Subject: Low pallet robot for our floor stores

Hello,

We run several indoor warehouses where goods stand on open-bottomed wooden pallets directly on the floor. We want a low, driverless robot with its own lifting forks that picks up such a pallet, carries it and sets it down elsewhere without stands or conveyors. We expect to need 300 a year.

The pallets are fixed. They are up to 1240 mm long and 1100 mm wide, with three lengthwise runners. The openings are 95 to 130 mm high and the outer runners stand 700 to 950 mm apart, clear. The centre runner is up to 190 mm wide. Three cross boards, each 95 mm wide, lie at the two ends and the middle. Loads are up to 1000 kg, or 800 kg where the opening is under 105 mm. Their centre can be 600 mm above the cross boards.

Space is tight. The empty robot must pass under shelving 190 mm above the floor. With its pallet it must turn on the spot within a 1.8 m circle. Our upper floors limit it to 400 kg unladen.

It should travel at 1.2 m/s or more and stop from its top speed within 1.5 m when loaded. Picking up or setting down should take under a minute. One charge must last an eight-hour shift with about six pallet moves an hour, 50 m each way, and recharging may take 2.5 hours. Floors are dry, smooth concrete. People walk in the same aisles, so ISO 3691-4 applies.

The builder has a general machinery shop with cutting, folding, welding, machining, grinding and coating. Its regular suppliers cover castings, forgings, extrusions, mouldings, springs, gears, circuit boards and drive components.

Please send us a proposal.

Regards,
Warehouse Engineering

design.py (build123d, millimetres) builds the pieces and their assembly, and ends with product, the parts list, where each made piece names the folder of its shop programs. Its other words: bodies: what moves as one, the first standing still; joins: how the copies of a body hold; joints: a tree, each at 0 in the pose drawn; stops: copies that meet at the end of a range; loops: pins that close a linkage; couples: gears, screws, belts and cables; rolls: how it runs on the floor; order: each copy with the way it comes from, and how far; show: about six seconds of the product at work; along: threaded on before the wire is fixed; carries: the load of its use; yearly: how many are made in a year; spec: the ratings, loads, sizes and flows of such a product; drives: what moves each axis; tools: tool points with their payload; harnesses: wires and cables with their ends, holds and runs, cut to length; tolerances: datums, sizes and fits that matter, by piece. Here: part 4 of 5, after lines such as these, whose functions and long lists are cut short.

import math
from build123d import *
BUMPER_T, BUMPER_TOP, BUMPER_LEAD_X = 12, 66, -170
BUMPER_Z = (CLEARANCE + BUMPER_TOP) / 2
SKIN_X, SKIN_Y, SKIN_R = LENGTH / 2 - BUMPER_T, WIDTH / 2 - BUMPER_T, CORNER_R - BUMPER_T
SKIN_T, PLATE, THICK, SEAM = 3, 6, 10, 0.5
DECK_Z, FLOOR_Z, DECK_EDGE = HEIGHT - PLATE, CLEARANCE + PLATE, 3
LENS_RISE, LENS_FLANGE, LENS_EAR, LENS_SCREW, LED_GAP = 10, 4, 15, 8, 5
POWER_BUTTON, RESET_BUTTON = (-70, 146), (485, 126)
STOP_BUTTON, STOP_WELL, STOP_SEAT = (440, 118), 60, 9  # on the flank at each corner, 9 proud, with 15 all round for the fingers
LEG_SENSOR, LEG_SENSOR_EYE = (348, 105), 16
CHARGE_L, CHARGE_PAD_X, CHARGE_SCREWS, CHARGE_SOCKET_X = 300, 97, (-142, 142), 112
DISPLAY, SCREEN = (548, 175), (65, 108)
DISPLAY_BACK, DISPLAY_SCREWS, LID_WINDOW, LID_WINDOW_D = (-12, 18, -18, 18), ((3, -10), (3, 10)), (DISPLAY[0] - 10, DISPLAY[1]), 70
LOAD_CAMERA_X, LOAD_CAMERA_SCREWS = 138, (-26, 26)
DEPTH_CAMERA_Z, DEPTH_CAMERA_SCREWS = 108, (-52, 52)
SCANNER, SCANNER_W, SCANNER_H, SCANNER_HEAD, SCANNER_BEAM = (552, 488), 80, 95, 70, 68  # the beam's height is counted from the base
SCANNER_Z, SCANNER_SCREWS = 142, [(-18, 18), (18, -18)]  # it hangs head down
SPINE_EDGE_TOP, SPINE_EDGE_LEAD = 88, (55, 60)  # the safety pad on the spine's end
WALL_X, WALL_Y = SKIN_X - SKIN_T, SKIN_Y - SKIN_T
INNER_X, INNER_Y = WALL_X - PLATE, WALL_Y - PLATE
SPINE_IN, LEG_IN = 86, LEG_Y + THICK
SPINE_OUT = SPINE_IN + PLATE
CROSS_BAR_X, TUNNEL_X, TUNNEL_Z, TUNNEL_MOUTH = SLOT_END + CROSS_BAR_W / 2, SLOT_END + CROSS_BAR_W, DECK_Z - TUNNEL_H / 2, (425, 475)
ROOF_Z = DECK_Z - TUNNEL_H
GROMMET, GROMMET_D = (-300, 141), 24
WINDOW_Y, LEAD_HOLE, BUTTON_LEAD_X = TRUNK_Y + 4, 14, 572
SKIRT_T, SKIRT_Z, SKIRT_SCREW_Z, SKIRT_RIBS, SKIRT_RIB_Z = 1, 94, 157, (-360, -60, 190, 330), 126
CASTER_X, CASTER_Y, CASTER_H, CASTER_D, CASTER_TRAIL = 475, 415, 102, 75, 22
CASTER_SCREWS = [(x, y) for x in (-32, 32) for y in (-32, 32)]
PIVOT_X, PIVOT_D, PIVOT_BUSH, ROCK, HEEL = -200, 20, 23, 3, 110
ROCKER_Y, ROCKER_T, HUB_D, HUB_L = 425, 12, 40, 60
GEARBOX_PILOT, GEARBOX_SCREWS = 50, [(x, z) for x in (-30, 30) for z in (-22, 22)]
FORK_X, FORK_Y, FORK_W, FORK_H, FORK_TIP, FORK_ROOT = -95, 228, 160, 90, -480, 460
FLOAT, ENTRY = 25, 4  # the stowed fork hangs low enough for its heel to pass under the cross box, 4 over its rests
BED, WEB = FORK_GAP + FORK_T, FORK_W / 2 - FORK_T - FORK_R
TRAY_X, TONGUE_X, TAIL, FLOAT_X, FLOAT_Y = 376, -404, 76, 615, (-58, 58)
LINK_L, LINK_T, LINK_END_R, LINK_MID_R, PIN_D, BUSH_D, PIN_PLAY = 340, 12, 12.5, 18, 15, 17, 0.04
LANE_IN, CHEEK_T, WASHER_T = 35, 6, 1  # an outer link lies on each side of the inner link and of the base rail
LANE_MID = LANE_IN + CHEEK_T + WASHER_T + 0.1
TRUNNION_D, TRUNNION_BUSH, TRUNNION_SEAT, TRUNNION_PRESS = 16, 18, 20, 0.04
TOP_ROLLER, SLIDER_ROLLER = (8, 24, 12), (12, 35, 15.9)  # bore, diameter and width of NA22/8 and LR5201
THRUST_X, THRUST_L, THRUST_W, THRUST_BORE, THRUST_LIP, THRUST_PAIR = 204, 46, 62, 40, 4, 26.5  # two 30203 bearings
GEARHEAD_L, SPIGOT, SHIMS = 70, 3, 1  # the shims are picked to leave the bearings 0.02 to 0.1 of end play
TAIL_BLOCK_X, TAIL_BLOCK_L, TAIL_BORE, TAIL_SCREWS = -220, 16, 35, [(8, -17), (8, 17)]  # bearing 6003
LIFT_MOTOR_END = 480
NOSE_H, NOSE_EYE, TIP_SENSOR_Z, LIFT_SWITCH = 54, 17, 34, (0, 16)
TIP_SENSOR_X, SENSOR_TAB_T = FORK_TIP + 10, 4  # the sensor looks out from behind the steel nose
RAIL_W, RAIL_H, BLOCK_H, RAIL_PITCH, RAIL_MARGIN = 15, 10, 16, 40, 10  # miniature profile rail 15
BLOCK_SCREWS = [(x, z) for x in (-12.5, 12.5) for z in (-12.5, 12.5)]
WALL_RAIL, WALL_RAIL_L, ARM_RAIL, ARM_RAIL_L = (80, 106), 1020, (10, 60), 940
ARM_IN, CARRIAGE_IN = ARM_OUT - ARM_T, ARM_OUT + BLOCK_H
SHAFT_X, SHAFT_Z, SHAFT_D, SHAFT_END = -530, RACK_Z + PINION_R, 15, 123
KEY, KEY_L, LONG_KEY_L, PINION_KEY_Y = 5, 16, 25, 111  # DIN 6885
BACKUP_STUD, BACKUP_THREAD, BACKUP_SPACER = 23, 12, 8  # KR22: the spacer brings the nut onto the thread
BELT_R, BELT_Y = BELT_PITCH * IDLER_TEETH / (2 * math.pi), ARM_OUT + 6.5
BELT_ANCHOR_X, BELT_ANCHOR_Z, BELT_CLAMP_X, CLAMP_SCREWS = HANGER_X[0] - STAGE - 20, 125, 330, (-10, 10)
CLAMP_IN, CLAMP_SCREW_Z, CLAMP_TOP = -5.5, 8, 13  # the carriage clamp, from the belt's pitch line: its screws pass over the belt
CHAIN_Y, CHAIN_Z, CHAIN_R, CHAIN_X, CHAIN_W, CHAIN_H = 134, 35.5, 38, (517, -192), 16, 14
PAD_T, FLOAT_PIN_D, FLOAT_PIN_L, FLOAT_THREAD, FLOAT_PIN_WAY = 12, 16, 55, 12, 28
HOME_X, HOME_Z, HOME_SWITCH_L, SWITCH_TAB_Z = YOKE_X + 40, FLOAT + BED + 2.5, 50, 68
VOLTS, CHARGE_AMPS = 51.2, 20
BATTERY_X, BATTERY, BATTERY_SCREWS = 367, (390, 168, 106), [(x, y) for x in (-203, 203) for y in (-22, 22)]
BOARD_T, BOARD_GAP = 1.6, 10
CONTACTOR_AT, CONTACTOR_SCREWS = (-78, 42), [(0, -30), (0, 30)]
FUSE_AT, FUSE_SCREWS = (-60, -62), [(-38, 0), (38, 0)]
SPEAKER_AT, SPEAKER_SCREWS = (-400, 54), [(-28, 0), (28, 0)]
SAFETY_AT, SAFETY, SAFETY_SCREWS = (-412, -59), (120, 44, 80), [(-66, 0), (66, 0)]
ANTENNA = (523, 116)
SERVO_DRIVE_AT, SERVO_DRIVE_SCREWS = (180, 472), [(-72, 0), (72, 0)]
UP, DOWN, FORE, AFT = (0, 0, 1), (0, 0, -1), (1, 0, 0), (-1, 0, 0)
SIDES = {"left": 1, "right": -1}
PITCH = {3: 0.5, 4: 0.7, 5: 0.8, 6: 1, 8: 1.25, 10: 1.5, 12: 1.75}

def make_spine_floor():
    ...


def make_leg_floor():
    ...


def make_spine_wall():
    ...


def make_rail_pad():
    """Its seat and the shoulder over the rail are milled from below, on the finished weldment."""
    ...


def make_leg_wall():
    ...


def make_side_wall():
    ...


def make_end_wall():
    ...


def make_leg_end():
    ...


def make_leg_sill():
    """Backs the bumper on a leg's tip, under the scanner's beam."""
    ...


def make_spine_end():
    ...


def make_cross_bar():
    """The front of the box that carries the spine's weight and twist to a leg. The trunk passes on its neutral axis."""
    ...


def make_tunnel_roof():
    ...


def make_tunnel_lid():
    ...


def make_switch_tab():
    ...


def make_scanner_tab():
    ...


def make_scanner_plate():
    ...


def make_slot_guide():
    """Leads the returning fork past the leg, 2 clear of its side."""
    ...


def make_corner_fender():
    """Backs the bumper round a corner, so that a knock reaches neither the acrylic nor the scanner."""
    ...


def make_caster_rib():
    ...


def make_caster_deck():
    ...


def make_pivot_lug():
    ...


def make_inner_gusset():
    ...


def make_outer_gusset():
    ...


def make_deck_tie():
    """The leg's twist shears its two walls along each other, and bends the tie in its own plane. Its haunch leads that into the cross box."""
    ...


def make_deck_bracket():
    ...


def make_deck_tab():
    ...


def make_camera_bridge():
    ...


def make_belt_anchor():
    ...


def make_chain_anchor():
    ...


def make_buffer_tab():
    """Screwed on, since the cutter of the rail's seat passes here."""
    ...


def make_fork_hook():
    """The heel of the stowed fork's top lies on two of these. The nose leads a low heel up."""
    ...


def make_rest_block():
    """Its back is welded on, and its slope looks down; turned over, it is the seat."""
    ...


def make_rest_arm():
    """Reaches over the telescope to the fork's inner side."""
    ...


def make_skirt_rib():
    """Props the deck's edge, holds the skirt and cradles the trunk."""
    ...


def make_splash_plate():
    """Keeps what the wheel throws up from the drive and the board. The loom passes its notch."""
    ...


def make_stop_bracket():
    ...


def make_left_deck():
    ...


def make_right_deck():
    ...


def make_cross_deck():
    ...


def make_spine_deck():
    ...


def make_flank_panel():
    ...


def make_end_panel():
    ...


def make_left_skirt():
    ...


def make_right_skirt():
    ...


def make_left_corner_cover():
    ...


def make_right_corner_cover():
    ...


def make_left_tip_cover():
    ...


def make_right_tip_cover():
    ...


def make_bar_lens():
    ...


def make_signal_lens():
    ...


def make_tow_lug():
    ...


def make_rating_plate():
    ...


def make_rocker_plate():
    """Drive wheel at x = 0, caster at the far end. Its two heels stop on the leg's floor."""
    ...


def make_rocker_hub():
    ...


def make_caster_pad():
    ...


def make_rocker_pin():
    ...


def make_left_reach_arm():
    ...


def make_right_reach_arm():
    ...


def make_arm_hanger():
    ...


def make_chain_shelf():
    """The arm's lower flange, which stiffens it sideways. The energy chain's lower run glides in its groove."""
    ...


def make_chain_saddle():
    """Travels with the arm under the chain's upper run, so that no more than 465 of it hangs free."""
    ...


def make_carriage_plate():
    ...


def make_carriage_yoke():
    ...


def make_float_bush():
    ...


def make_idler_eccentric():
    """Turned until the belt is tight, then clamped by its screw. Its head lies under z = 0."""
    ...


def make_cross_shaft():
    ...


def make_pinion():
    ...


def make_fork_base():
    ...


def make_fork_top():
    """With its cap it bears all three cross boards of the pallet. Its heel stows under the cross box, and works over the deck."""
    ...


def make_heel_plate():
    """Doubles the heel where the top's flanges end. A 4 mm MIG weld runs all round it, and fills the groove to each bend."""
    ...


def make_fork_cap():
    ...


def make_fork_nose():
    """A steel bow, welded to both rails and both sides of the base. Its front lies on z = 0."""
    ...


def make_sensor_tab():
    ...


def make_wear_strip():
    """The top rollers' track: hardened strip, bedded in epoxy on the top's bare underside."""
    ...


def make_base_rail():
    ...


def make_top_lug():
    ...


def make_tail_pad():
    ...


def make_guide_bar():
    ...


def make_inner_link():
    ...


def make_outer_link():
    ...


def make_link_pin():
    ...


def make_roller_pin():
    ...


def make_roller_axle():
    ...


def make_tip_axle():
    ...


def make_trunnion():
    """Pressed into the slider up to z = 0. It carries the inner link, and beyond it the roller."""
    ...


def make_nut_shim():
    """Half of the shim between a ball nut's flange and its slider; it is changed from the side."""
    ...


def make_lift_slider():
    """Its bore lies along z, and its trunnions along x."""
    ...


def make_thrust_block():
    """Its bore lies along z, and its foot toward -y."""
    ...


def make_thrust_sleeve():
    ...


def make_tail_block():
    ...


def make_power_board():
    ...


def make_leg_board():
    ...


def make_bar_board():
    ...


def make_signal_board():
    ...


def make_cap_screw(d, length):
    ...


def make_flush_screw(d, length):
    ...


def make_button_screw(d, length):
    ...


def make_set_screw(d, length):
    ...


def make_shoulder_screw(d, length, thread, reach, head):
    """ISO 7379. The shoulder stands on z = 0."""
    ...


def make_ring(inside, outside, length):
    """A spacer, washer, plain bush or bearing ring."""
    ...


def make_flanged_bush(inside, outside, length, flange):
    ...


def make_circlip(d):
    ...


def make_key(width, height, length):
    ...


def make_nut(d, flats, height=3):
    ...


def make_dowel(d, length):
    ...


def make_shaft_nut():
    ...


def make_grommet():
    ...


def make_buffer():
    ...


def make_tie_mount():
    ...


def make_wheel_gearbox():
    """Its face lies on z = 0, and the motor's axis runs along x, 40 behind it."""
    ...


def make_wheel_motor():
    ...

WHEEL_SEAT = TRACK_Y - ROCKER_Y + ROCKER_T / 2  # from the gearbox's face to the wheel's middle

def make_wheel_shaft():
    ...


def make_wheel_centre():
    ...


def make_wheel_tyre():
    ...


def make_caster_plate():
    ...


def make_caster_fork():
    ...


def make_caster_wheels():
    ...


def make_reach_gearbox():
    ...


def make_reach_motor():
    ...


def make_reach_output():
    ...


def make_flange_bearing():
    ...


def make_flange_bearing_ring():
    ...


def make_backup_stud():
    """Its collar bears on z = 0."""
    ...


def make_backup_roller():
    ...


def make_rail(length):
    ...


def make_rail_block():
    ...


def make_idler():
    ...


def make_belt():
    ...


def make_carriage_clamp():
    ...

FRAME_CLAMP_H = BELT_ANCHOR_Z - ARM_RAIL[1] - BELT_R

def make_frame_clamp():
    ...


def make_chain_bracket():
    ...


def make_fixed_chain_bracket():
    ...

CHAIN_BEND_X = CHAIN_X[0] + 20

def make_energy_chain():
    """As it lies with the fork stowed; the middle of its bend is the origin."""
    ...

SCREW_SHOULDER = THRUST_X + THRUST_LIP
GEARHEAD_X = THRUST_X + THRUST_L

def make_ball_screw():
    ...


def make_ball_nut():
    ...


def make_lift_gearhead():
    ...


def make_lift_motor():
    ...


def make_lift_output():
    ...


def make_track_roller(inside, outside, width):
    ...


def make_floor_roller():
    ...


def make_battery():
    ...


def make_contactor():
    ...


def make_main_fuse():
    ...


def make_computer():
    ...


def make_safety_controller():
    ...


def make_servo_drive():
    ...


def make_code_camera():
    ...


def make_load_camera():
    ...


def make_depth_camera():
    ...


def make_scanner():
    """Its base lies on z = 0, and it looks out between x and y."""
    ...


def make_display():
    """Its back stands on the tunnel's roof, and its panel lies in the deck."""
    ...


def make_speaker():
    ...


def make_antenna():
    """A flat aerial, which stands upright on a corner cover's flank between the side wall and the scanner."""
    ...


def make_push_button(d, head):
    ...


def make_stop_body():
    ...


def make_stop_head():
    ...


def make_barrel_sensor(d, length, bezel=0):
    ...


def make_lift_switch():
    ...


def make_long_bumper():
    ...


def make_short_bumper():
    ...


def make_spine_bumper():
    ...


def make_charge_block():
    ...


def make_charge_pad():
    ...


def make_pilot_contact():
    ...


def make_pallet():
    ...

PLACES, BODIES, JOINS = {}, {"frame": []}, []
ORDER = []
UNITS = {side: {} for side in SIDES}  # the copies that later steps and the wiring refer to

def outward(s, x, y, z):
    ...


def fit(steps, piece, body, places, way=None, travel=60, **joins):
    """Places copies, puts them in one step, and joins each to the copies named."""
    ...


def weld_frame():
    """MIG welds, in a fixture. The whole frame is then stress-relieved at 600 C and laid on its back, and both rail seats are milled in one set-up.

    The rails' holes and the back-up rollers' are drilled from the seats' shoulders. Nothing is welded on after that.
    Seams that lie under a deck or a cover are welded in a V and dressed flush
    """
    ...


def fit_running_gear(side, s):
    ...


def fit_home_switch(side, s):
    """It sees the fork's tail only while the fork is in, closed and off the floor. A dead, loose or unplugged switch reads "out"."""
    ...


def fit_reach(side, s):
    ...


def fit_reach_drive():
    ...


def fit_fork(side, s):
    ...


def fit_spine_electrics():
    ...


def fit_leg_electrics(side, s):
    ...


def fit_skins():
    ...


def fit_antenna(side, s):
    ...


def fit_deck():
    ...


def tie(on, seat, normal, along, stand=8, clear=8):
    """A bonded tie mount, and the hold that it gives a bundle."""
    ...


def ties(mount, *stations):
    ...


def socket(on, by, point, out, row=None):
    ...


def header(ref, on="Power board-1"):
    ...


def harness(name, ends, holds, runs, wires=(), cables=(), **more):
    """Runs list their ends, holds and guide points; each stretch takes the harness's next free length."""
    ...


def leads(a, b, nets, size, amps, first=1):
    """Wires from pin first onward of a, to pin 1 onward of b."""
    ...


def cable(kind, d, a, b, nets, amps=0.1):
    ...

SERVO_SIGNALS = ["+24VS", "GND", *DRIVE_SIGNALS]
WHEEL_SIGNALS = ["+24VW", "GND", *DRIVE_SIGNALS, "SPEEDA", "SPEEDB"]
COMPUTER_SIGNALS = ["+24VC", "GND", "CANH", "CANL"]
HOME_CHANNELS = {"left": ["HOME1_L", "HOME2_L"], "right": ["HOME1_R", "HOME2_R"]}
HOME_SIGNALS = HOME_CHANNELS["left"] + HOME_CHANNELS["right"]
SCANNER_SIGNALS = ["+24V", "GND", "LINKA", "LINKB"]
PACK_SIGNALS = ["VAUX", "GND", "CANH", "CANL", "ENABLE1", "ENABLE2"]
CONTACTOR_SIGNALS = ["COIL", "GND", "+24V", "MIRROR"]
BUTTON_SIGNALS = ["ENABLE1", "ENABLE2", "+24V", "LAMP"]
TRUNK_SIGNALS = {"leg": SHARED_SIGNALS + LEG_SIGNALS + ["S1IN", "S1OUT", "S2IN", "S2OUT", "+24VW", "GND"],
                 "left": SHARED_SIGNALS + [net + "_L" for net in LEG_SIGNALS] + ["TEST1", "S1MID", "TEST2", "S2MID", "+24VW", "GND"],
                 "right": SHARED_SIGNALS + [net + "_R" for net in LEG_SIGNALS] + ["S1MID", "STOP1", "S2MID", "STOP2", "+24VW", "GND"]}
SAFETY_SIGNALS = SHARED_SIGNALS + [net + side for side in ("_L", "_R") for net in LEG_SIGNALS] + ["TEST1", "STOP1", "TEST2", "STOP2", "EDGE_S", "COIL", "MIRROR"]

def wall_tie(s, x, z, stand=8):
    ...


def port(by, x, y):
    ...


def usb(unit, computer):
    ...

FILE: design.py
def wire_spine():
    front = BATTERY_X - BATTERY[0] / 2

    def stud(on, centre, x, z, out):
        return socket(on, "ring M5", (centre[0] + x, centre[1], FLOOR_Z + z), out, UP)

    def reach_port(by, y):
        return socket("Reach motor-1", by, (SHAFT_X + 185, y, SHAFT_Z + 12), FORE, UP)

    harness("Battery lead",
            {"pack": socket("Battery-1", "SB50", (front, -56, 104), AFT, (0, 1, 0)), "fuse": stud("Main fuse-1", FUSE_AT, 18, 22, FORE),
             "board": {**header("J1"), "by": "ring M5", "out": FORE}},
            {"a": wall_tie(-1, 55, 104, 11)}, [["pack", "a"], ["a", "fuse"], ["a", (-10, -55, 108), (-65, -30, 108), "board"]],
            [["VBAT", "pack.2", "fuse.1", "16 mm2 silicone red", 38], ["GND", "pack.1", "board.1", "16 mm2 silicone black", 38]])
    harness("Fuse link", {"fuse": stud("Main fuse-1", FUSE_AT, -18, 22, (0, 1, 0)), "contactor": stud("Contactor-1", CONTACTOR_AT, 11, 52, (0, -1, 0))},
            {}, [["fuse", "contactor"]], [["VFUSED", "fuse.1", "contactor.1", "16 mm2 silicone red", 38]])
    harness("Bus link", {"contactor": stud("Contactor-1", CONTACTOR_AT, -11, 52, AFT), "board": {**header("J20"), "by": "ring M5", "out": (0, 1, 0)}},
            {}, [["contactor", "board"]], [["VBUS", "contactor.1", "board.1", "16 mm2 silicone red", 38]])
    harness("Charge lead", {"board": header("J19"), "pack": socket("Battery-1", "XT60", (front, -18, 104), AFT, UP)},
            {"a": wall_tie(-1, -130, 122, 9), "b": wall_tie(-1, 10, 122, 9)}, [["board", (-195, -55, 115), "a", "b", (90, -40, 122), "pack"]],
            leads("board", "pack", ["GND", "VPACK"], "AWG12 silicone", CHARGE_AMPS))
    harness("Battery signals", {"board": header("J2"), "pack": socket("Battery-1", "Mini-Fit 2x3", (front, 70, 104), AFT, UP)},
            {"a": wall_tie(1, -60, 104), "b": wall_tie(1, 75, 104)}, [{"via": ["board", (-140, 50, 114), "a", "b", "pack"], "cover": "twisted"}],
            leads("board", "pack", PACK_SIGNALS, "AWG20", 2.7))
    harness("Contactor coil", {"board": header("J3"), "coil": socket("Contactor-1", "lead", (CONTACTOR_AT[0] - 22, CONTACTOR_AT[1], 74), AFT)},
            {}, [["board", "coil"]], leads("board", "coil", CONTACTOR_SIGNALS, "AWG24", 0.2))
    harness("Computer lead", {"board": header("J12"), "computer": port("Micro-Fit 2x2", -32, -28)}, {"a": wall_tie(-1, -50, 135)},
            [{"via": ["board", (-140, -40, 130), "a", (20, -45, 135), "computer"], "cover": "twisted"}],
            leads("board", "computer", COMPUTER_SIGNALS, "AWG22", 1.2))
    harness("Safety loom", {"board": header("J18"),
                            "controller": socket("Safety controller-1", "Micro-Fit 2x12", (SAFETY_AT[0] + SAFETY[0] / 2, SAFETY_AT[1], 97), FORE, (0, 1, 0))},
            {}, [["board", "controller"]], leads("board", "controller", SAFETY_SIGNALS, "AWG26", 0.3))
    harness("Reach lead", {"board": header("J11"), "servo": reach_port("Mega-Fit 2x1", 4)}, {}, [["board", "servo"]],
            leads("board", "servo", ["VREACH", "GND"], "AWG14 flex", 9))
    harness("Reach signals", {"board": header("J17"), "servo": reach_port("Micro-Fit 2x3", -14)}, {}, [["board", "servo"]],
            cables=[cable("6x0.14 screened cable", 4.6, "board", "servo", SERVO_SIGNALS, 0.4)])
    harness("Home signals", {"board": header("J23"),
                             "controller": socket("Safety controller-1", "JST XH 6", (SAFETY_AT[0] + SAFETY[0] / 2, SAFETY_AT[1] + 10, 113), FORE, (0, 1, 0))},
            {}, [{"via": ["board", "controller"], "cover": "twisted"}], leads("board", "controller", HOME_SIGNALS, "AWG26", 0.01))
    harness("Spine bumper lead", {"board": {**header("J14"), "fitted_in_place": True}, "edge": socket("Spine bumper-1", "lead", (-SKIN_X, *SPINE_EDGE_LEAD), FORE)},
            {"a": wall_tie(1, -340, 92), "b": wall_tie(1, -470, 80)}, [["board", (-300, 55, 90), "a", "b", (-535, 55, 72), "edge"]],
            leads("board", "edge", ["EDGE_S", "GND"], "AWG26", 0.01))

    def camera(name, unit, computer, holds, via):
        harness(name, {"unit": unit, "computer": computer}, holds, [["unit", *via, "computer"]], cables=[usb("unit", "computer")])

    camera("Code camera lead", socket("Code camera-1", "lead", (-8, 0, FLOOR_Z + 62), UP), port("USB-C", -32, 0), {}, [(20, 0, 135)])
    camera("Load camera lead", socket("Load camera-1", "lead", (LOAD_CAMERA_X - 15, 0, 146), AFT), port("USB-C", -8, 0), {}, [])
    camera("Depth camera lead", socket("Depth camera-1", "lead", (PLATE + 24 - SKIN_X, 46, DEPTH_CAMERA_Z + 9), FORE), port("USB-C", -32, 30),
           {hold: wall_tie(1, x, z) for hold, x, z in (("a", -495, 145), ("b", -370, 120), ("c", -240, 104), ("d", -120, 125), ("e", -20, 126))},
           [(-545, 55, 136), *"abcde", (30, 50, 130)])
    harness("Speaker lead", {"computer": port("JST XH 2", -32, 52), "speaker": socket("Speaker-1", "lead", (SPEAKER_AT[0] + 15, SPEAKER_AT[1], 57), FORE)},
            ties(lambda x: wall_tie(1, x, 76), -30, -170, -310), [["computer", (25, 64, 94), *"abc", "speaker"]],
            leads("computer", "speaker", ["SPK+", "SPK-"], "AWG24", 0.5))


def wire_leg(side, s):
    unit, name, back = UNITS[side], side.title(), (0, -s, 0)
    board, drive, mouth = unit["board"][0], unit["drive"][0], sum(TUNNEL_MOUTH) / 2

    def p(x, y, z):
        return x, s * y, z

    def drive_port(by, x, y):
        return socket(drive, by, p(SERVO_DRIVE_AT[0] + x, SERVO_DRIVE_AT[1] + y, FLOOR_Z + 32), UP, (0, 1, 0))

    def flank_tie(x, z):
        return tie(unit["flank"], p(x, INNER_Y, z), back, FORE, clear=20)

    def stop(e):
        return socket(unit["stops"][e < 0], "solder", p(e * (STOP_BUTTON[0] - 8), INNER_Y - STOP_SEAT - 24, STOP_BUTTON[1]), (-e, 0, 0))

    def scanner(e):
        flat, rear = SCANNER_W / 2 / math.sqrt(2), 20 / math.sqrt(2)
        return socket(unit["scanners"][e < 0], "JST GH 4", p(e * (SCANNER[0] - flat - rear), SCANNER[1] + flat - rear, 100), (-e, s, 0), UP)

    pair, channels = {"by": "JST SM 4", "at": p(495, 205, TUNNEL_Z), "row": (0, 1, 0)}, ["+24V", "GND", *HOME_CHANNELS[side]]
    harness(name + " home lead", {"switch": socket(unit["home"][0], "lead", p(HOME_X, FORK_Y, HOME_Z + HOME_SWITCH_L), UP),
                                  "trunk": {**pair, "out": FORE, "mates": name + " trunk.switch", "fitted_in_place": True}},
            {}, [["switch", p(HOME_X, FORK_Y, ROOF_Z + PLATE), "trunk"]], leads("switch", "trunk", channels, "AWG26", 0.03))
    # The aerial's coax and the leads to the home switch and to the display or the power button go with the trunk, so that nothing lies on the battery
    ends = {"bus": {**header("J4" if s > 0 else "J5"), "mm2": 6},
            "signals": {**header("J7" if s > 0 else "J8"), "fitted_in_place": True},  # pinned in once it is through the cross box
            "drive": {**drive_port("XT60", 52, 8), "mm2": 6}, "leg": header("J1", board), "radio": port("SMA", -8, s * 52),
            "aerial": socket(unit["antenna"][0], "lead", p(ANTENNA[0], WALL_Y - 4, ANTENNA[1]), (-1, -s, 0)),
            "home": header("J21" if s > 0 else "J22"), "switch": {**pair, "out": AFT, "mates": name + " home lead.trunk"}}
    holds = {"a": wall_tie(s, -100, 150, 12), "b": wall_tie(s, -5, TUNNEL_Z + 4, 12),
             **{hold: tie(unit["wall"], p(x - 20, SPINE_OUT, TUNNEL_Z + 2), (0, s, 0), FORE, 14) for hold, x in zip("cd", SKIRT_RIBS[2:])},
             "k": {"at": list(p(TUNNEL_X + 8, WINDOW_Y, TUNNEL_Z)), "along": FORE},
             "e": tie(unit["deck"], p(415, 395, CASTER_H + THICK), UP, (0, s, 0), 12), "h": tie(unit["deck"], p(462, 454, CASTER_H + THICK), UP, (1, s, 0))}
    runs = [["bus", p(-140, 62, 135), "a"], ["signals", p(-165, 55, 138), "a"],
            {"via": [*"ab", p(70, SPINE_OUT, TUNNEL_Z), *"cdk", p(460, 170, TUNNEL_Z), p(mouth, LEG_IN, TUNNEL_Z), "e"], "cover": "braid"},
            ["home", p(-160, 50, 128), "a"], ["k", p(440, 170, TUNNEL_Z), "switch"],
            ["radio", p(80, 58, 135), p(122, SPINE_OUT - 3, TUNNEL_Z), "c"], ["e", p(430, 438, 130), "h", "aerial"],
            ["e", p(385, 438, 125), "leg"], ["e", p(380, 458, 135), p(260, 480, 130), "drive"]]
    wires = [["GND", "bus.1", "drive.1", "AWG10 silicone black", 18], [f"VWHEEL{name[0]}", "bus.2", "drive.2", "AWG10 silicone red", 18]]
    wires += leads("home", "switch", channels, "AWG26", 0.03)
    nets = [a if a == b else f"{a}>{b}" for a, b in zip(TRUNK_SIGNALS[side], TRUNK_SIGNALS["leg"])]
    cables = [cable("18x0.25 twisted pair cable", 8.7, "signals", "leg", nets, 0.7), {"kind": "coax RG174", "d": 2.8, "from": "aerial", "to": "radio"}]
    if s > 0:
        ends.update(video=port("USB-C", -8, 26), display=socket("Display-1", "lead", (DISPLAY[0] + DISPLAY_BACK[0], DISPLAY[1] - 10, TUNNEL_Z), AFT))
        runs += [["video", p(82, 42, 145), p(122, SPINE_OUT - 3, TUNNEL_Z + 5), "c"], ["k", "display"]]
        cables.append(usb("display", "video"))
    else:
        ends.update(charge=header("J6"), contacts=socket("Charge block-1", "XT60", (CHARGE_SOCKET_X, 18 - SKIN_Y, BUMPER_Z + 7), UP, FORE),
                    enable=header("J13"), button=socket("Power button-1", "JST PH 4", (SKIN_X - 22, *POWER_BUTTON), AFT, UP))
        holds.update(f=flank_tie(320, 88), g=flank_tie(190, 88))
        runs += [["charge", p(-160, 66, 135), "a"], ["e", p(395, 465, 128), p(360, 512, 98), *"fg", "contacts"], ["enable", p(-160, 42, 136), "a"],
                 ["k", p(550, WINDOW_Y, TUNNEL_Z), p(BUTTON_LEAD_X, SPINE_OUT - 3, TUNNEL_Z), "button"]]
        wires += leads("charge", "contacts", ["GND", "VCHG"], "AWG12 silicone", CHARGE_AMPS) + leads("enable", "button", BUTTON_SIGNALS, "AWG26", 0.02)
    harness(name + " trunk", ends, holds, runs, wires, cables)
    harness(name + " drive signals", {"leg": header("J2", board), "drive": drive_port("JST XH 8", 52, -18)}, {},
            [{"via": ["leg", p(275, 450, 95), "drive"], "cover": "twisted"}], leads("leg", "drive", WHEEL_SIGNALS, "AWG24", 0.6))
    motor, flank = unit["wheel_motor"][0], ROCKER_Y - ROCKER_T / 2
    harness(name + " motor lead", {"drive": drive_port("MR60", -54, 4), "motor": socket(motor, "lead", p(150, flank, 98), (0, s, 0))}, {},
            [["drive", p(135, 470, 128), p(148, 450, 110), "motor"]], leads("drive", "motor", ["U", "V", "W"], "AWG12 silicone", 18))
    harness(name + " brake lead", {"drive": drive_port("JST XH 2", -24, 4), "motor": socket(motor, "lead", p(195, flank, 98), (0, s, 0))}, {},
            [{"via": ["drive", p(170, 475, 120), p(192, 450, 110), "motor"], "cover": "sleeve"}], leads("drive", "motor", ["BRAKE+", "BRAKE-"], "AWG22", 0.5))
    harness(name + " encoder lead", {"drive": drive_port("JST XH 4", -24, 24), "motor": socket(motor, "lead", p(225, flank - 1, 100), (0, s, 0))}, {},
            [["drive", p(170, 496, 128), p(218, 470, 118), "motor"]],
            cables=[cable("4x0.14 screened robot cable", 3.8, "drive", "motor", ["+5V", "0V", "DATA+", "DATA-"])])
    pair = {"by": "JST SM 2", "at": p(BUMPER_LEAD_X, 495, 92), "row": FORE}  # the bumper's lead is threaded through the wall, then pinned in
    harness(name + " bumper lead", {"edge": socket("Long bumper-1" if s > 0 else "Short bumper-1", "lead", p(BUMPER_LEAD_X, WALL_Y, BUMPER_Z + 2), back),
                                    "loom": {**pair, "out": DOWN, "mates": name + " leg loom.bumper", "fitted_in_place": True}},
            {}, [["edge", "loom"]], leads("edge", "loom", ["EDGE", "GND"], "AWG26", 0.01))
    ends = {"leg": header("J3", board), "bar1": header("J1", unit["bars"][0]), "bar2": header("J1", unit["bars"][1]), "signal": header("J1", unit["signal"][0]),
            "stop": stop(-1), "scanner": scanner(-1), "sensor": socket(unit["sensor"][0], "lead", p(24 - WALL_X, *LEG_SENSOR), FORE),
            "bumper": {**pair, "out": UP, "mates": name + " bumper lead.loom"}}
    holds = {**ties(lambda x: flank_tie(x, 150), 260, 120, -20, -130, -270, -395), "low": flank_tie(-385, 95),
             "g": tie(unit["scanner_plates"][1:], p(-518, 490, SCANNER_Z + PLATE), UP, (1, s, 0))}
    runs = [{"via": ["leg", p(305, 490, 125), *"abcde"], "cover": "braid"},
            ["a", p(225, 496, 138), "bar1"], ["d", p(-195, 494, 130), "bar2"], ["d", "bumper"],
            ["e", p(-350, 503, 135), "stop"], ["e", p(-325, 510, 120), "low", p(-440, 508, 95), "scanner"],
            [*"ef", p(-440, 510, 154), "g"], ["g", p(-548, 450, 156), p(-550, 410, 148), "signal"], ["g", p(-545, 430, 152), p(-548, 380, 120), "sensor"]]
    wires = (leads("leg", "stop", ["S1IN", "S1A", "S2IN", "S2A"], "AWG24", 0.02) + leads("leg", "scanner", SCANNER_SIGNALS, "AWG26", 0.25, 5)
             + leads("leg", "bar1", ["+24V", "BLUE>LED"], "AWG26", 0.05, 9) + leads("leg", "bar2", ["+24V", "BLUE>LED"], "AWG26", 0.05, 11)
             + leads("leg", "signal", ["+24V", "GREEN>LED"], "AWG26", 0.03, 13) + leads("leg", "bumper", ["EDGE", "GND"], "AWG26", 0.01, 15)
             + leads("leg", "sensor", ["+24V", "GND", "NEAR"], "AWG26", 0.02, 17))
    harness(name + " leg loom", ends, holds, runs, wires)
    ends = {"leg": header("J4", board), "stop": stop(1), "scanner": scanner(1)}
    runs = [{"via": ["leg", p(362, 505, 95), "a", p(440, 508, 95), "scanner"], "cover": "twisted"}, ["leg", p(368, 480, 108), "stop"]]
    wires = leads("leg", "stop", ["S1A", "S1OUT", "S2A", "S2OUT"], "AWG24", 0.02) + leads("leg", "scanner", SCANNER_SIGNALS, "AWG26", 0.25, 5)
    if s < 0:
        ends.update(reset=socket("Reset button-1", "lead", p(RESET_BUTTON[0], SKIN_Y - 22, RESET_BUTTON[1]), back))
        runs.append(["leg", p(368, 475, 95), p(450, 480, 100), p(478, 495, 124), "reset"])
        wires += leads("leg", "reset", ["+24V", "RESET"], "AWG26", 0.01, 9)
        pilots = socket("Charge block-1", "lead", (CHARGE_SOCKET_X + 20, 18 - SKIN_Y, BUMPER_Z), FORE)
        harness("Pilot lead", {"leg": header("J5", board), "pilots": pilots}, {"a": tie(unit["sole"], p(270, 512, FLOOR_Z), UP, FORE)},
                [["leg", p(318, 508, 74), "a", "pilots"]], leads("leg", "pilots", ["PILOT", "GND"], "AWG26", 0.01))
    harness(name + " end loom", ends, {"a": flank_tie(394, 95)}, runs, wires)


def wire_fork(side, s):
    unit, name = UNITS[side], side.title()
    motor, upper = unit["lift_motor"][0], CHAIN_Z + 2 * CHAIN_R

    def f(x, y, z):
        return FORK_X + x, s * FORK_Y + y, FLOAT + z

    holds = {"join": {"at": [GROMMET[0], s * 72, GROMMET[1]], "along": (0, s, 0)},
             "fixed": {"by": unit["brackets"][1], "at": [CHAIN_X[1], s * CHAIN_Y, upper], "along": FORE},
             "moving": {"by": unit["brackets"][0], "at": [CHAIN_X[0], s * CHAIN_Y, CHAIN_Z], "along": FORE}}
    bend = [(CHAIN_BEND_X + x, s * CHAIN_Y, CHAIN_Z + z) for x, z in ((0, 2 * CHAIN_R), (CHAIN_R, CHAIN_R), (0, 0))]
    ends = {"bus": header("J9" if s > 0 else "J10"), "signals": header("J15" if s > 0 else "J16"),
            "power": socket(motor, "Mega-Fit 2x1", f(LIFT_MOTOR_END, -s * 8, 30), FORE, UP),
            "logic": socket(motor, "Micro-Fit 2x3", f(LIFT_MOTOR_END, s * 8, 30), FORE, UP)}
    harness(name + " fork loom", ends, holds,
            [["bus", (-270, s * 38, 130), "join"], ["signals", (-255, s * 25, 130), "join"], ["join", (GROMMET[0], s * 96, GROMMET[1]), (GROMMET[0] + 30, s * 128, 134), "fixed"],
             {"via": ["fixed", *bend, "moving"], "chain": True}, ["moving", (470, s * 143, 43), (444, s * 172, 55), "power"],
             ["moving", (480, s * 147, 43), (458, s * 190, 52), "logic"]],
            [[f"VLIFT{name[0]}", "bus.1", "power.1", "AWG14 flex red", 14], ["GND", "bus.2", "power.2", "AWG14 flex black", 14]],
            [cable("6x0.14 screened chain cable", 4.6, "signals", "logic", SERVO_SIGNALS, 0.4)])
    ends = {"servo": socket(motor, "JST XH 6", f(LIFT_MOTOR_END, s * 10, 58), FORE, (0, 1, 0)),
            "switch": socket(unit["lift_switch"][0], "lead", f(0, LIFT_SWITCH[1] + s * 5, 13), (0, s, 0)),
            "tip": socket(unit["tip_sensor"][0], "lead", f(TIP_SENSOR_X + 24, 0, TIP_SENSOR_Z), FORE)}
    # Bonded into the corner between web and rail, under the sliders' shoulders
    holds = ties(lambda x: {"by": "glue", "on": unit["tray"][0], "at": f(x, s * (LANE_MID - 2.5), BED + 2), "along": FORE}, 465, 315, 165, 22, -110, -245)
    holds["g"] = {**holds["f"], "at": f(-TRAY_X, 0, BED + 2)}
    holds["a"]["after"] = f"@{side} lift"  # before the motor covers it
    harness(name + " fork sensors", ends, holds,
            [["servo", f(518, s * 20, 45), f(508, s * 35, 16), "a"], {"via": [*"abcd"], "dressed": True, "cover": "shrink"}, ["d", "switch"],
             {"via": [*"def"], "dressed": True}, [*"fg", "tip"]],
            leads("servo", "switch", ["+24VS", "GND", "DOWN"], "AWG26", 0.02) + leads("servo", "tip", ["+24VS", "GND", "AHEAD"], "AWG26", 0.03, 4),
            after=unit["sensor_nut"][0])


weld_frame()
for side, s in SIDES.items():
    fit_running_gear(side, s)
    fit_reach(side, s)
    fit_home_switch(side, s)
fit_reach_drive()
for side, s in SIDES.items():
    fit_fork(side, s)
fit_skins()
fit_spine_electrics()
for side, s in SIDES.items():
    fit_antenna(side, s)
    fit_leg_electrics(side, s)
    wire_leg(side, s)
    wire_fork(side, s)
wire_spine()
for side, s in SIDES.items():
    fit(ORDER, "Grommet", "frame", [outward(s, GROMMET[0], SPINE_IN, GROMMET[1])], [(0, -s * 20, 0), (0, 0, 60)], snap=UNITS[side]["wall"])
fit_deck()


def copies(piece, shape):
    return [location * shape for location in PLACES[piece]]


if __name__ == "__main__":
    assembly = Compound(children=[
        *copies("Spine floor", make_spine_floor()),  # Spine floor
        *copies("Spine wall", make_spine_wall()),  # Spine wall
        *copies("Spine end", make_spine_end()),  # Spine end
        *copies("Camera bridge", make_camera_bridge()),  # Camera bridge
        *copies("Rail pad", make_rail_pad()),  # Rail pad
        *copies("Skirt rib", make_skirt_rib()),  # Skirt rib
        *copies("Deck tab", make_deck_tab()),  # Deck tab
        *copies("Belt anchor", make_belt_anchor()),  # Belt anchor
        *copies("Chain anchor", make_chain_anchor()),  # Chain anchor
        *copies("End wall", make_end_wall()),  # End wall
        *copies("Rest arm", make_rest_arm()),  # Rest arm
        *copies("Cross bar", make_cross_bar()),  # Cross bar
        *copies("Leg wall", make_leg_wall()),  # Leg wall
        *copies("Tunnel roof", make_tunnel_roof()),  # Tunnel roof
        *copies("Tunnel lid", make_tunnel_lid()),  # Tunnel lid
        *copies("Switch tab", make_switch_tab()),  # Switch tab
        *copies("Fork hook", make_fork_hook()),  # Fork hook
        *copies("Leg floor", make_leg_floor()),  # Leg floor
        *copies("Pivot lug", make_pivot_lug()),  # Pivot lug
        *copies("Caster rib", make_caster_rib()),  # Caster rib
        *copies("Caster deck", make_caster_deck()),  # Caster deck
        *copies("Leg sill", make_leg_sill()),  # Leg sill
        *copies("Leg end", make_leg_end()),  # Leg end
        *copies("Side wall", make_side_wall()),  # Side wall
        *copies("Inner gusset", make_inner_gusset()),  # Inner gusset
        *copies("Outer gusset", make_outer_gusset()),  # Outer gusset
        *copies("Corner fender", make_corner_fender()),  # Corner fender
        *copies("Stop bracket", make_stop_bracket()),  # Stop bracket
        *copies("Scanner tab", make_scanner_tab()),  # Scanner tab
        *copies("Splash plate", make_splash_plate()),  # Splash plate
        *copies("Deck tie", make_deck_tie()),  # Deck tie
        *copies("Deck bracket", make_deck_bracket()),  # Deck bracket
        *copies("Buffer tab", make_buffer_tab()),  # Buffer tab
        *copies("Rest block", make_rest_block()),  # Rest block
        *copies("Rocker plate", make_rocker_plate()),  # Rocker plate
        *copies("Rocker hub", make_rocker_hub()),  # Rocker hub
        *copies("Caster pad", make_caster_pad()),  # Caster pad
        *copies("Rocker bush", make_flanged_bush(PIVOT_D, PIVOT_BUSH, 16.5, 30)),  # Rocker bush
        *copies("Wheel gearbox", make_wheel_gearbox()),  # Wheel gearbox
        *copies("Wheel shaft", make_wheel_shaft()),  # Wheel shaft
        *copies("Wheel motor", make_wheel_motor()),  # Wheel motor
        *copies("Cap screw M8x25", make_cap_screw(8, 25)),  # Cap screw M8x25
        *copies("Wheel key", make_key(8, 7, 25)),  # Wheel key
        *copies("Wheel tyre", make_wheel_tyre()),  # Wheel tyre
        *copies("Wheel centre", make_wheel_centre()),  # Wheel centre
        *copies("Wheel washer", make_ring(8.4, 34, 3)),  # Wheel washer
        *copies("Cap screw M8x16", make_cap_screw(8, 16)),  # Cap screw M8x16
        *copies("Rocker pin", make_rocker_pin()),  # Rocker pin
        *copies("Circlip 20", make_circlip(PIVOT_D)),  # Circlip 20
        *copies("Set screw M5x12", make_set_screw(5, 12)),  # Set screw M5x12
        *copies("Caster wheels", make_caster_wheels()),  # Caster wheels
        *copies("Caster plate", make_caster_plate()),  # Caster plate
        *copies("Caster fork", make_caster_fork()),  # Caster fork
        *copies("Cap screw M8x20", make_cap_screw(8, 20)),  # Cap screw M8x20
        *copies("Wall rail", make_rail(WALL_RAIL_L)),  # Wall rail
        *copies("Cap screw M3x14", make_cap_screw(3, 14)),  # Cap screw M3x14
        *copies("Rail block", make_rail_block()),  # Rail block
        *copies("Backup stud", make_backup_stud()),  # Backup stud
        *copies("Backup roller", make_backup_roller()),  # Backup roller
        *copies("Backup spacer", make_ring(10.5, 20, BACKUP_SPACER)),  # Backup spacer
        *copies("Backup nut", make_nut(10, 16, 5)),  # Backup nut
        *copies("Cap screw M5x16", make_cap_screw(5, 16)),  # Cap screw M5x16
        *copies("Buffer", make_buffer()),  # Buffer
        *copies("Left reach arm", make_left_reach_arm()),  # Left reach arm
        *copies("Arm rail", make_rail(ARM_RAIL_L)),  # Arm rail
        *copies("Cap screw M3x10", make_cap_screw(3, 10)),  # Cap screw M3x10
        *copies("Idler", make_idler()),  # Idler
        *copies("Idler eccentric", make_idler_eccentric()),  # Idler eccentric
        *copies("Flush screw M6x20", make_flush_screw(6, 20)),  # Flush screw M6x20
        *copies("Belt", make_belt()),  # Belt
        *copies("Frame clamp", make_frame_clamp()),  # Frame clamp
        *copies("Carriage clamp", make_carriage_clamp()),  # Carriage clamp
        *copies("Arm hanger", make_arm_hanger()),  # Arm hanger
        *copies("Dowel 5x20", make_dowel(5, 20)),  # Dowel 5x20
        *copies("Chain saddle", make_chain_saddle()),  # Chain saddle
        *copies("Button screw M5x20", make_button_screw(5, 20)),  # Button screw M5x20
        *copies("Carriage plate", make_carriage_plate()),  # Carriage plate
        *copies("Carriage yoke", make_carriage_yoke()),  # Carriage yoke
        *copies("Float bush", make_float_bush()),  # Float bush
        *copies("Cap screw M3x18", make_cap_screw(3, 18)),  # Cap screw M3x18
        *copies("Cap screw M4x25", make_cap_screw(4, 25)),  # Cap screw M4x25
        *copies("Cap screw M4x14", make_cap_screw(4, 14)),  # Cap screw M4x14
        *copies("Chain shelf", make_chain_shelf()),  # Chain shelf
        *copies("Flush screw M5x20", make_flush_screw(5, 20)),  # Flush screw M5x20
        *copies("Chain bracket", make_chain_bracket()),  # Chain bracket
        *copies("Fixed chain bracket", make_fixed_chain_bracket()),  # Fixed chain bracket
        *copies("Flush screw M4x10", make_flush_screw(4, 10)),  # Flush screw M4x10
        *copies("Energy chain", make_energy_chain()),  # Energy chain
        *copies("Slot guide", make_slot_guide()),  # Slot guide
        *copies("Flush screw M4x16", make_flush_screw(4, 16)),  # Flush screw M4x16
        *copies("Right reach arm", make_right_reach_arm()),  # Right reach arm
        *copies("Home switch", make_barrel_sensor(12, HOME_SWITCH_L)),  # Home switch
        *copies("Cross shaft", make_cross_shaft()),  # Cross shaft
        *copies("Key 5x5x25", make_key(KEY, KEY, LONG_KEY_L)),  # Key 5x5x25
        *copies("Reach gearbox", make_reach_gearbox()),  # Reach gearbox
        *copies("Reach output", make_reach_output()),  # Reach output
        *copies("Reach motor", make_reach_motor()),  # Reach motor
        *copies("Flange bearing", make_flange_bearing()),  # Flange bearing
        *copies("Flange bearing ring", make_flange_bearing_ring()),  # Flange bearing ring
        *copies("Set screw M4x4", make_set_screw(4, 4)),  # Set screw M4x4
        *copies("Key 5x5x16", make_key(KEY, KEY, KEY_L)),  # Key 5x5x16
        *copies("Cap screw M6x12", make_cap_screw(6, 12)),  # Cap screw M6x12
        *copies("Cap screw M6x20", make_cap_screw(6, 20)),  # Cap screw M6x20
        *copies("Nut M6", make_nut(6, 10, 5.2)),  # Nut M6
        *copies("Pinion", make_pinion()),  # Pinion
        *copies("Set screw M5x8", make_set_screw(5, 8)),  # Set screw M5x8
        *copies("Fork base", make_fork_base()),  # Fork base

        *copies("Base rail", make_base_rail()),  # Base rail
        *copies("Sensor tab", make_sensor_tab()),  # Sensor tab
        *copies("Tail pad", make_tail_pad()),  # Tail pad
        *copies("Guide bar", make_guide_bar()),  # Guide bar
        *copies("Flush screw M5x12", make_flush_screw(5, 12)),  # Flush screw M5x12
        *copies("Lift switch", make_lift_switch()),  # Lift switch
        *copies("Ball screw", make_ball_screw()),  # Ball screw
        *copies("Ball nut", make_ball_nut()),  # Ball nut
        *copies("Lift slider", make_lift_slider()),  # Lift slider
        *copies("Nut shim", make_nut_shim()),  # Nut shim
        *copies("Cap screw M6x22", make_cap_screw(6, 22)),  # Cap screw M6x22
        *copies("Thrust block", make_thrust_block()),  # Thrust block
        *copies("Thrust cups", make_ring(29.1, THRUST_BORE, THRUST_PAIR)),  # Thrust cups
        *copies("Thrust cones", make_ring(17, 29, THRUST_PAIR)),  # Thrust cones
        *copies("Thrust sleeve", make_thrust_sleeve()),  # Thrust sleeve
        *copies("Thrust shims", make_ring(28, THRUST_BORE - 0.1, SHIMS)),  # Thrust shims
        *copies("Shaft nut", make_shaft_nut()),  # Shaft nut
        *copies("Tail bearing outer", make_ring(23, TAIL_BORE, 10)),  # Tail bearing outer
        *copies("Tail bearing inner", make_ring(17, 22.9, 10)),  # Tail bearing inner
        *copies("Tail block", make_tail_block()),  # Tail block
        *copies("Inner link", make_inner_link()),  # Inner link
        *copies("Link bush", make_flanged_bush(PIN_D, BUSH_D, 12, 23)),  # Link bush
        *copies("Trunnion bush", make_flanged_bush(TRUNNION_D, TRUNNION_BUSH, 12, 24)),  # Trunnion bush
        *copies("Link washer", make_ring(PIN_D + 0.1, 22, WASHER_T)),  # Link washer
        *copies("Outer link", make_outer_link()),  # Outer link
        *copies("Link pin", make_link_pin()),  # Link pin
        *copies("Roller pin", make_roller_pin()),  # Roller pin
        *copies("Circlip 8", make_circlip(TOP_ROLLER[0])),  # Circlip 8
        *copies("Circlip 15", make_circlip(PIN_D)),  # Circlip 15
        *copies("Track roller", make_track_roller(*TOP_ROLLER)),  # Track roller
        *copies("Track washer", make_ring(TOP_ROLLER[0] + 0.1, 21, WASHER_T)),  # Track washer
        *copies("Slider roller", make_track_roller(*SLIDER_ROLLER)),  # Slider roller
        *copies("Circlip 12", make_circlip(SLIDER_ROLLER[0])),  # Circlip 12
        *copies("Top lug", make_top_lug()),  # Top lug
        *copies("Trunnion", make_trunnion()),  # Trunnion
        *copies("Flush screw M6x16", make_flush_screw(6, 16)),  # Flush screw M6x16
        *copies("Roller axle", make_roller_axle()),  # Roller axle
        *copies("Tip axle", make_tip_axle()),  # Tip axle
        *copies("Floor roller", make_floor_roller()),  # Floor roller
        *copies("Lift gearhead", make_lift_gearhead()),  # Lift gearhead
        *copies("Lift motor", make_lift_motor()),  # Lift motor
        *copies("Lift output", make_lift_output()),  # Lift output
        *copies("Cap screw M5x80", make_cap_screw(5, 80)),  # Cap screw M5x80
        *copies("Fork nose", make_fork_nose()),  # Fork nose
        *copies("Tip sensor", make_barrel_sensor(12, 24, 15)),  # Tip sensor
        *copies("Panel nut M12", make_nut(12, 15)),  # Panel nut M12
        *copies("Fork top", make_fork_top()),  # Fork top
        *copies("Heel plate", make_heel_plate()),  # Heel plate
        *copies("Wear strip", make_wear_strip()),  # Wear strip
        *copies("Flush screw M4x8", make_flush_screw(4, 8)),  # Flush screw M4x8
        *copies("Thin nut M4", make_nut(4, 7, 2)),  # Thin nut M4
        *copies("Fork cap", make_fork_cap()),  # Fork cap
        *copies("Flush screw M5x16", make_flush_screw(5, 16)),  # Flush screw M5x16
        *copies("Float pin", make_shoulder_screw(FLOAT_PIN_D, FLOAT_PIN_L, FLOAT_THREAD, 18, (24, 11))),  # Float pin
        *copies("End panel", make_end_panel()),  # End panel
        *copies("Panel screw M3x8", make_flush_screw(3, 8)),  # Panel screw M3x8
        *copies("Flank panel", make_flank_panel()),  # Flank panel
        *copies("Left corner cover", make_left_corner_cover()),  # Left corner cover
        *copies("Cover screw M3x8", make_button_screw(3, 8)),  # Cover screw M3x8
        *copies("Left tip cover", make_left_tip_cover()),  # Left tip cover
        *copies("Right corner cover", make_right_corner_cover()),  # Right corner cover
        *copies("Right tip cover", make_right_tip_cover()),  # Right tip cover
        *copies("Long bumper", make_long_bumper()),  # Long bumper
        *copies("Short bumper", make_short_bumper()),  # Short bumper
        *copies("Spine bumper", make_spine_bumper()),  # Spine bumper
        *copies("Charge pad", make_charge_pad()),  # Charge pad
        *copies("Pilot contact", make_pilot_contact()),  # Pilot contact
        *copies("Charge block", make_charge_block()),  # Charge block
        *copies("Button screw M4x12", make_button_screw(4, 12)),  # Button screw M4x12
        *copies("Rating plate", make_rating_plate()),  # Rating plate
        *copies("Tow lug", make_tow_lug()),  # Tow lug
        *copies("Power button", make_push_button(19, 24)),  # Power button
        *copies("Panel nut M19", make_nut(19, 22)),  # Panel nut M19
        *copies("Reset button", make_push_button(12, 14)),  # Reset button
        *copies("Battery", make_battery()),  # Battery
        *copies("Cap screw M6x10", make_cap_screw(6, 10)),  # Cap screw M6x10
        *copies("Contactor", make_contactor()),  # Contactor
        *copies("Cap screw M4x10", make_cap_screw(4, 10)),  # Cap screw M4x10
        *copies("Main fuse", make_main_fuse()),  # Main fuse
        *copies("Code camera", make_code_camera()),  # Code camera
        *copies("Computer", make_computer()),  # Computer
        *copies("Speaker", make_speaker()),  # Speaker
        *copies("Safety controller", make_safety_controller()),  # Safety controller
        *copies("Load camera", make_load_camera()),  # Load camera
        *copies("Display", make_display()),  # Display
        *copies("Spacer 10", make_ring(3.2, 6, BOARD_GAP)),  # Spacer 10
        *copies("Power board", make_power_board()),  # Power board
        *copies("Cap screw M3x16", make_cap_screw(3, 16)),  # Cap screw M3x16
        *copies("Depth camera", make_depth_camera()),  # Depth camera
        *copies("Servo drive", make_servo_drive()),  # Servo drive
        *copies("Leg board", make_leg_board()),  # Leg board
        *copies("Scanner", make_scanner()),  # Scanner
        *copies("Scanner plate", make_scanner_plate()),  # Scanner plate
        *copies("Cap screw M5x12", make_cap_screw(5, 12)),  # Cap screw M5x12
        *copies("Bar lens", make_bar_lens()),  # Bar lens
        *copies("Spacer 5", make_ring(3.2, 6, LED_GAP)),  # Spacer 5
        *copies("Bar board", make_bar_board()),  # Bar board
        *copies("Signal lens", make_signal_lens()),  # Signal lens
        *copies("Signal board", make_signal_board()),  # Signal board
        *copies("Stop button body", make_stop_body()),  # Stop button body
        *copies("Stop button head", make_stop_head()),  # Stop button head
        *copies("Panel nut M16", make_nut(16, 19)),  # Panel nut M16
        *copies("Lead bush", make_flanged_bush(6, 10, 8, 14)),  # Lead bush
        *copies("Antenna", make_antenna()),  # Antenna
        *copies("Tie mount", make_tie_mount()),  # Tie mount
        *copies("Grommet", make_grommet()),  # Grommet
        *copies("Left skirt", make_left_skirt()),  # Left skirt
        *copies("Right skirt", make_right_skirt()),  # Right skirt
        *copies("Left deck", make_left_deck()),  # Left deck
        *copies("Right deck", make_right_deck()),  # Right deck
        *copies("Cross deck", make_cross_deck()),  # Cross deck
        *copies("Spine deck", make_spine_deck()),  # Spine deck
        *copies("Deck screw M5x12", make_flush_screw(5, 12)),  # Deck screw M5x12
        *copies("Pallet", make_pallet()),  # Pallet
    ])

# ---------------------------------------------------------------- Product

S235, S355, C45, ALLOY = "mild steel S235", "structural steel S355", "steel C45", "alloy steel 42CrMo4"
RED, BLACK, ZINC, OILED = "#c9351c paint", "#1d2026 paint", "zinc steel", "blackened steel"


def made(material, finish, *names):
    return {name: {"folder": name.lower().replace(" ", "_"), "material": material, "finish": finish} for name in names}


def bought(name, material, finish, grams, *threads, **more):
    return {"bought": name, "material": material, "finish": finish, "grams": grams, **({"threads": list(threads)} if threads else {}), **more}


def thread(d, start, end, male=False, pitch=None):
    return {"male": male, "d": d, "pitch": pitch or PITCH[d], "from": start, "to": end}


def tapped(d, points, z0, z1):
    return [thread(d, (x, y, z0), (x, y, z1)) for x, y in points]


def fine(d, z0, z1, male=True):
    return thread(d, (0, 0, z0), (0, 0, z1), male, 1)


WHEEL_SERVO = "servo gearmotor 48 V 750 W, 12 W brake and encoder, right-angle gearbox 15:1"
REACH_SERVO = "integrated servo gearmotor 48 V 400 W, isolated 24 V logic, STO and CAN, 7 W brake and absolute encoder, hollow right-angle gearbox 40:1"
LIFT_SERVO = "integrated servo gearmotor 48 V 600 W, isolated 24 V logic, STO and CAN, 7 W brake and absolute encoder, planetary gearbox 25:1"
BALL_SCREW = "ball screw 25 x 5, right and left hand, with two centre-flange nuts of 8 turns, 31 kN dynamic, 96 kN static"
DRIVE_WHEEL = "polyurethane drive wheel 150 x 50, keyed bore 25, 600 kg"
CASTER = "twin-wheel AGV swivel castor 75, polyurethane, 350 kg"
FOLLOWER = "cam follower KR22-X-PP, needle roller bearing, stud M10 x 1"
FLANGE_BEARING = "oval flange bearing unit KFL002, bore 15"
THRUST_BEARING = "matched pair of taper roller bearings 30203, face to face"
STOP = "unibody emergency stop switch, 16 mm, mushroom 30, two NC contacts"
CHAIN = "energy chain 14 x 16, bend radius 38, 42 links, with two strain-relief end brackets"
CHARGER = "charging contact plate 60 V 30 A, two poles and two pilots"

PIECES = {
    **made(S355, BLACK, "Spine floor", "Spine wall", "End wall", "Spine end", "Camera bridge", "Leg wall", "Tunnel roof", "Fork hook",
           "Leg floor", "Pivot lug", "Inner gusset", "Outer gusset", "Caster rib", "Caster deck", "Leg end", "Side wall", "Deck tie", "Deck tab",
           "Deck bracket", "Belt anchor", "Chain anchor", "Rest block", "Rocker plate", "Rocker hub", "Caster pad", "Fork nose", "Sensor tab",
           "Carriage yoke", "Fork base", "Base rail", "Tail pad", "Cross bar", "Tunnel lid", "Rail pad", "Rest arm", "Skirt rib", "Leg sill",
           "Switch tab", "Scanner tab"),
    **made(ALLOY, BLACK, "Carriage plate"),
    **made(S235, BLACK, "Stop bracket", "Corner fender", "Splash plate", "Left skirt", "Right skirt"),
    **made(S355, "#2b2d33 paint", "Fork top"),
    **made(S235, RED, "Left deck", "Right deck", "Cross deck", "Spine deck", "Tow lug"),
    **made("aluminium 5052-H32", RED, "Flank panel", "End panel"),
    **made("aluminium 5052-H32", "aluminium", "Rating plate"),
    **made("acrylic", "#1d2026 plastic", "Left corner cover", "Right corner cover", "Left tip cover", "Right tip cover"),
    **made("acrylic", "#a9c8ff plastic", "Bar lens"),
    **made("acrylic", "#45d860 plastic", "Signal lens"),
    **made(ALLOY, ZINC, "Inner link", "Outer link", "Arm hanger", "Chain shelf"),  # quenched and tempered plate
    **made(S355, ZINC, "Top lug", "Buffer tab"),
    **made(C45, ZINC, "Left reach arm", "Right reach arm"),
    **made(C45, OILED, "Cross shaft", "Pinion", "Guide bar", "Thrust block", "Thrust sleeve", "Idler eccentric"),
    **made(ALLOY, OILED, "Rocker pin", "Link pin", "Roller pin", "Roller axle", "Tip axle", "Trunnion", "Lift slider"),
    **made("phosphor bronze", "bronze", "Float bush"),
    **made("stainless steel 304", "stainless steel", "Chain saddle", "Nut shim"),
    **made("spring steel", "steel", "Wear strip"),
    **made("acetal (POM)", "#c9cbcd plastic", "Slot guide"),
    **made("aluminium 6061-T6", "aluminium", "Tail block", "Scanner plate"),
    **made("aluminium 6061-T6", "#2b2d33 paint", "Fork cap"),
    **made(S355, "#2b2d33 paint", "Heel plate"),
    **made("FR4", "green", "Power board", "Leg board", "Bar board", "Signal board"),
    **{name: {"bought": f"{standard} {name.split()[-1]}", **look} for name in PLACES
       for kind, standard, look in (("Cap", "ISO4762", {}), ("Button", "ISO7380", {}), ("Set", "ISO4026", {}), ("Flush", "ISO10642", {"finish": OILED}),
                                    ("Cover", "ISO7380", {"finish": OILED}), ("Panel", "ISO10642", {"finish": RED}), ("Deck", "ISO10642", {"finish": RED}))
       if name.startswith(kind + " screw M")},
    "Wheel gearbox": bought(WHEEL_SERVO, "aluminium", "aluminium", 3300, *tapped(8, GEARBOX_SCREWS, 0, -14)),
    "Wheel motor": bought(WHEEL_SERVO, "aluminium", "black paint", 3600),
    "Wheel shaft": bought(WHEEL_SERVO, "steel", "steel", 410, *tapped(8, [(0, 0)], WHEEL_SEAT + 14.5, WHEEL_SEAT - 4)),
    "Wheel centre": bought(DRIVE_WHEEL, "cast iron", "grey paint", 1950),
    "Wheel tyre": bought(DRIVE_WHEEL, "polyurethane", "#26262a plastic", 320),
    "Wheel key": bought("parallel key DIN 6885 A 8 x 7 x 25", "steel", "steel", 10),
    "Wheel washer": bought("shaft end washer 8.4 x 34 x 3", "steel", ZINC, 20),
    "Key 5x5x16": bought("parallel key DIN 6885 A 5 x 5 x 16", "steel", "steel", 3),
    "Key 5x5x25": bought("parallel key DIN 6885 A 5 x 5 x 25", "steel", "steel", 4.7),
    "Caster plate": bought(CASTER, "steel", ZINC, 720, *tapped(8, CASTER_SCREWS, CASTER_H, CASTER_H - 10)),
    "Caster fork": bought(CASTER, "steel", OILED, 750),
    "Caster wheels": bought(CASTER, "polyurethane", "#26262a plastic", 1080),
    "Rocker bush": bought("flanged composite bush 20 x 23 x 16.5, flange 30", "steel with PTFE lining", "tin-plated steel", 16),
    "Link bush": bought("flanged high-load bush 15 x 17 x 12, flange 23, PTFE fabric, 350 MPa", "steel with PTFE lining", "tin-plated steel", 5),
    "Trunnion bush": bought("flanged high-load bush 16 x 18 x 12, flange 24, PTFE fabric, 350 MPa", "steel with PTFE lining", "tin-plated steel", 5.5),
    "Link washer": bought("shim ring DIN 988 15 x 22 x 1", "steel", "steel", 1.6),
    "Track roller": bought("sealed needle track roller NA22/8-2RS, 8 x 24 x 12, greased, 4.1 kN static", "bearing steel", "ground steel", 31),
    "Slider roller": bought("sealed two-row ball track roller LR5201-X-2RS, 12 x 35 x 15.9, greased, 5.2 kN static", "bearing steel", "ground steel", 80),
    "Track washer": bought("hardened thrust washer AS 0821, 8 x 21 x 1", "bearing steel", "steel", 2.3),
    "Dowel 5x20": {"bought": "ISO2338 5x20"},
    "Thin nut M4": {"bought": "ISO4035 M4"},
    "Nut M6": {"bought": "ISO4032 M6"},
    "Circlip 8": bought("shaft circlip DIN 471 8 x 0.8, groove 7.6 x 0.9", "spring steel", OILED, 0.16, flexible=True),
    "Circlip 12": bought("shaft circlip DIN 471 12 x 1, groove 11.5 x 1.1", "spring steel", OILED, 0.5, flexible=True),
    "Circlip 15": bought("shaft circlip DIN 471 15 x 1, groove 14.3 x 1.1", "spring steel", OILED, 0.65, flexible=True),
    "Circlip 20": bought("shaft circlip DIN 471 20 x 1.2, groove 19 x 1.3", "spring steel", OILED, 1.3, flexible=True),
    "Backup stud": bought(FOLLOWER, "bearing steel", "steel", 26, fine(10, BACKUP_THREAD - BACKUP_STUD, -BACKUP_STUD)),
    "Backup roller": bought(FOLLOWER, "bearing steel", "ground steel", 22),
    "Backup spacer": bought("steel spacer sleeve 10.5 x 20 x 8", "steel", ZINC, 14),
    "Backup nut": bought("thin hexagon nut M10 x 1, ISO 8675", "steel", ZINC, 5.5, fine(10, 0, 5, False)),
    "Wall rail": bought("miniature profile rail 15, 1020 long", "bearing steel", "ground steel", 1075),
    "Arm rail": bought("miniature profile rail 15, 940 long", "bearing steel", "ground steel", 990),
    "Rail block": bought("long ball carriage for miniature profile rail 15, 6.37 kN", "bearing steel", "ground steel", 92, *tapped(3, BLOCK_SCREWS, BLOCK_H, BLOCK_H - 5)),
    "Buffer": bought("rubber buffer 14 x 15 with stud M4", "rubber", "black rubber", 5, thread(4, (0, 0, 0), (0, 0, -10), True)),
    "Idler": bought("toothed idler pulley HTD 5M, 28 teeth, with ball bearing 6902, bore 15", "aluminium", "aluminium", 42),
    "Float pin": bought("shoulder screw 16 x 55, M12, ISO 7379, 12.9", "alloy steel 12.9", OILED, 135, thread(FLOAT_THREAD, (0, 0, 0), (0, 0, -18), True)),
    "Belt": bought("timing belt HTD 5M, steel cords, 10 wide, endless, 2140 long, 428 teeth", "rubber", "black rubber", 90, flexible=True),
    "Frame clamp": bought("side-entry belt clamp HTD 5M 10, tall", "aluminium", "aluminium", 68,
                          *tapped(4, [(x, 0) for x in CLAMP_SCREWS], FRAME_CLAMP_H, FRAME_CLAMP_H - 10)),
    "Carriage clamp": bought("side-entry belt clamp HTD 5M 10, low", "aluminium", "aluminium", 23,
                             *[thread(4, (x, CARRIAGE_IN - BELT_Y, CLAMP_SCREW_Z), (x, CLAMP_IN, CLAMP_SCREW_Z)) for x in CLAMP_SCREWS]),
    "Chain bracket": bought(CHAIN, "PA6", "black plastic", 8),
    "Fixed chain bracket": bought(CHAIN, "PA6", "black plastic", 8),
    "Energy chain": bought(CHAIN, "PA6", "black plastic", 110, flexible=True),
    "Reach gearbox": bought(REACH_SERVO, "aluminium", "aluminium", 1700),
    "Reach motor": bought(REACH_SERVO, "aluminium", "black paint", 1900),
    "Reach output": bought(REACH_SERVO, "steel", "steel", 460),
    "Flange bearing": bought(FLANGE_BEARING, "zinc", "zinc", 85),
    "Flange bearing ring": bought(FLANGE_BEARING, "bearing steel", "steel", 40, thread(4, (0, 11.5, 17), (0, 7.5, 17))),
    "Ball screw": bought(BALL_SCREW, "bearing steel", "bright steel", 1600,
                         thread(17, (SCREW_SHOULDER + THRUST_PAIR - 1, 0, 0), (GEARHEAD_X - 6, 0, 0), True, 1)),
    "Ball nut": bought(BALL_SCREW, "bearing steel", "grey steel", 470),
    "Shaft nut": bought("self-locking shaft nut KM3, M17 x 1", "steel", OILED, 13, fine(17, 0, 5, False)),
    "Thrust cups": bought(THRUST_BEARING, "bearing steel", "steel", 70),
    "Thrust cones": bought(THRUST_BEARING, "bearing steel", "steel", 90),
    "Thrust shims": bought("shim rings DIN 988 28 x 40, picked to 0.4 to 1.4", "steel", "steel", 5),
    "Tail bearing outer": {"bought": "BEARING 6003"},
    "Tail bearing inner": {"bought": "BEARING 6003"},
    "Lift gearhead": bought(LIFT_SERVO, "steel", "aluminium", 950),
    "Lift motor": bought(LIFT_SERVO, "aluminium", "black paint", 2300),
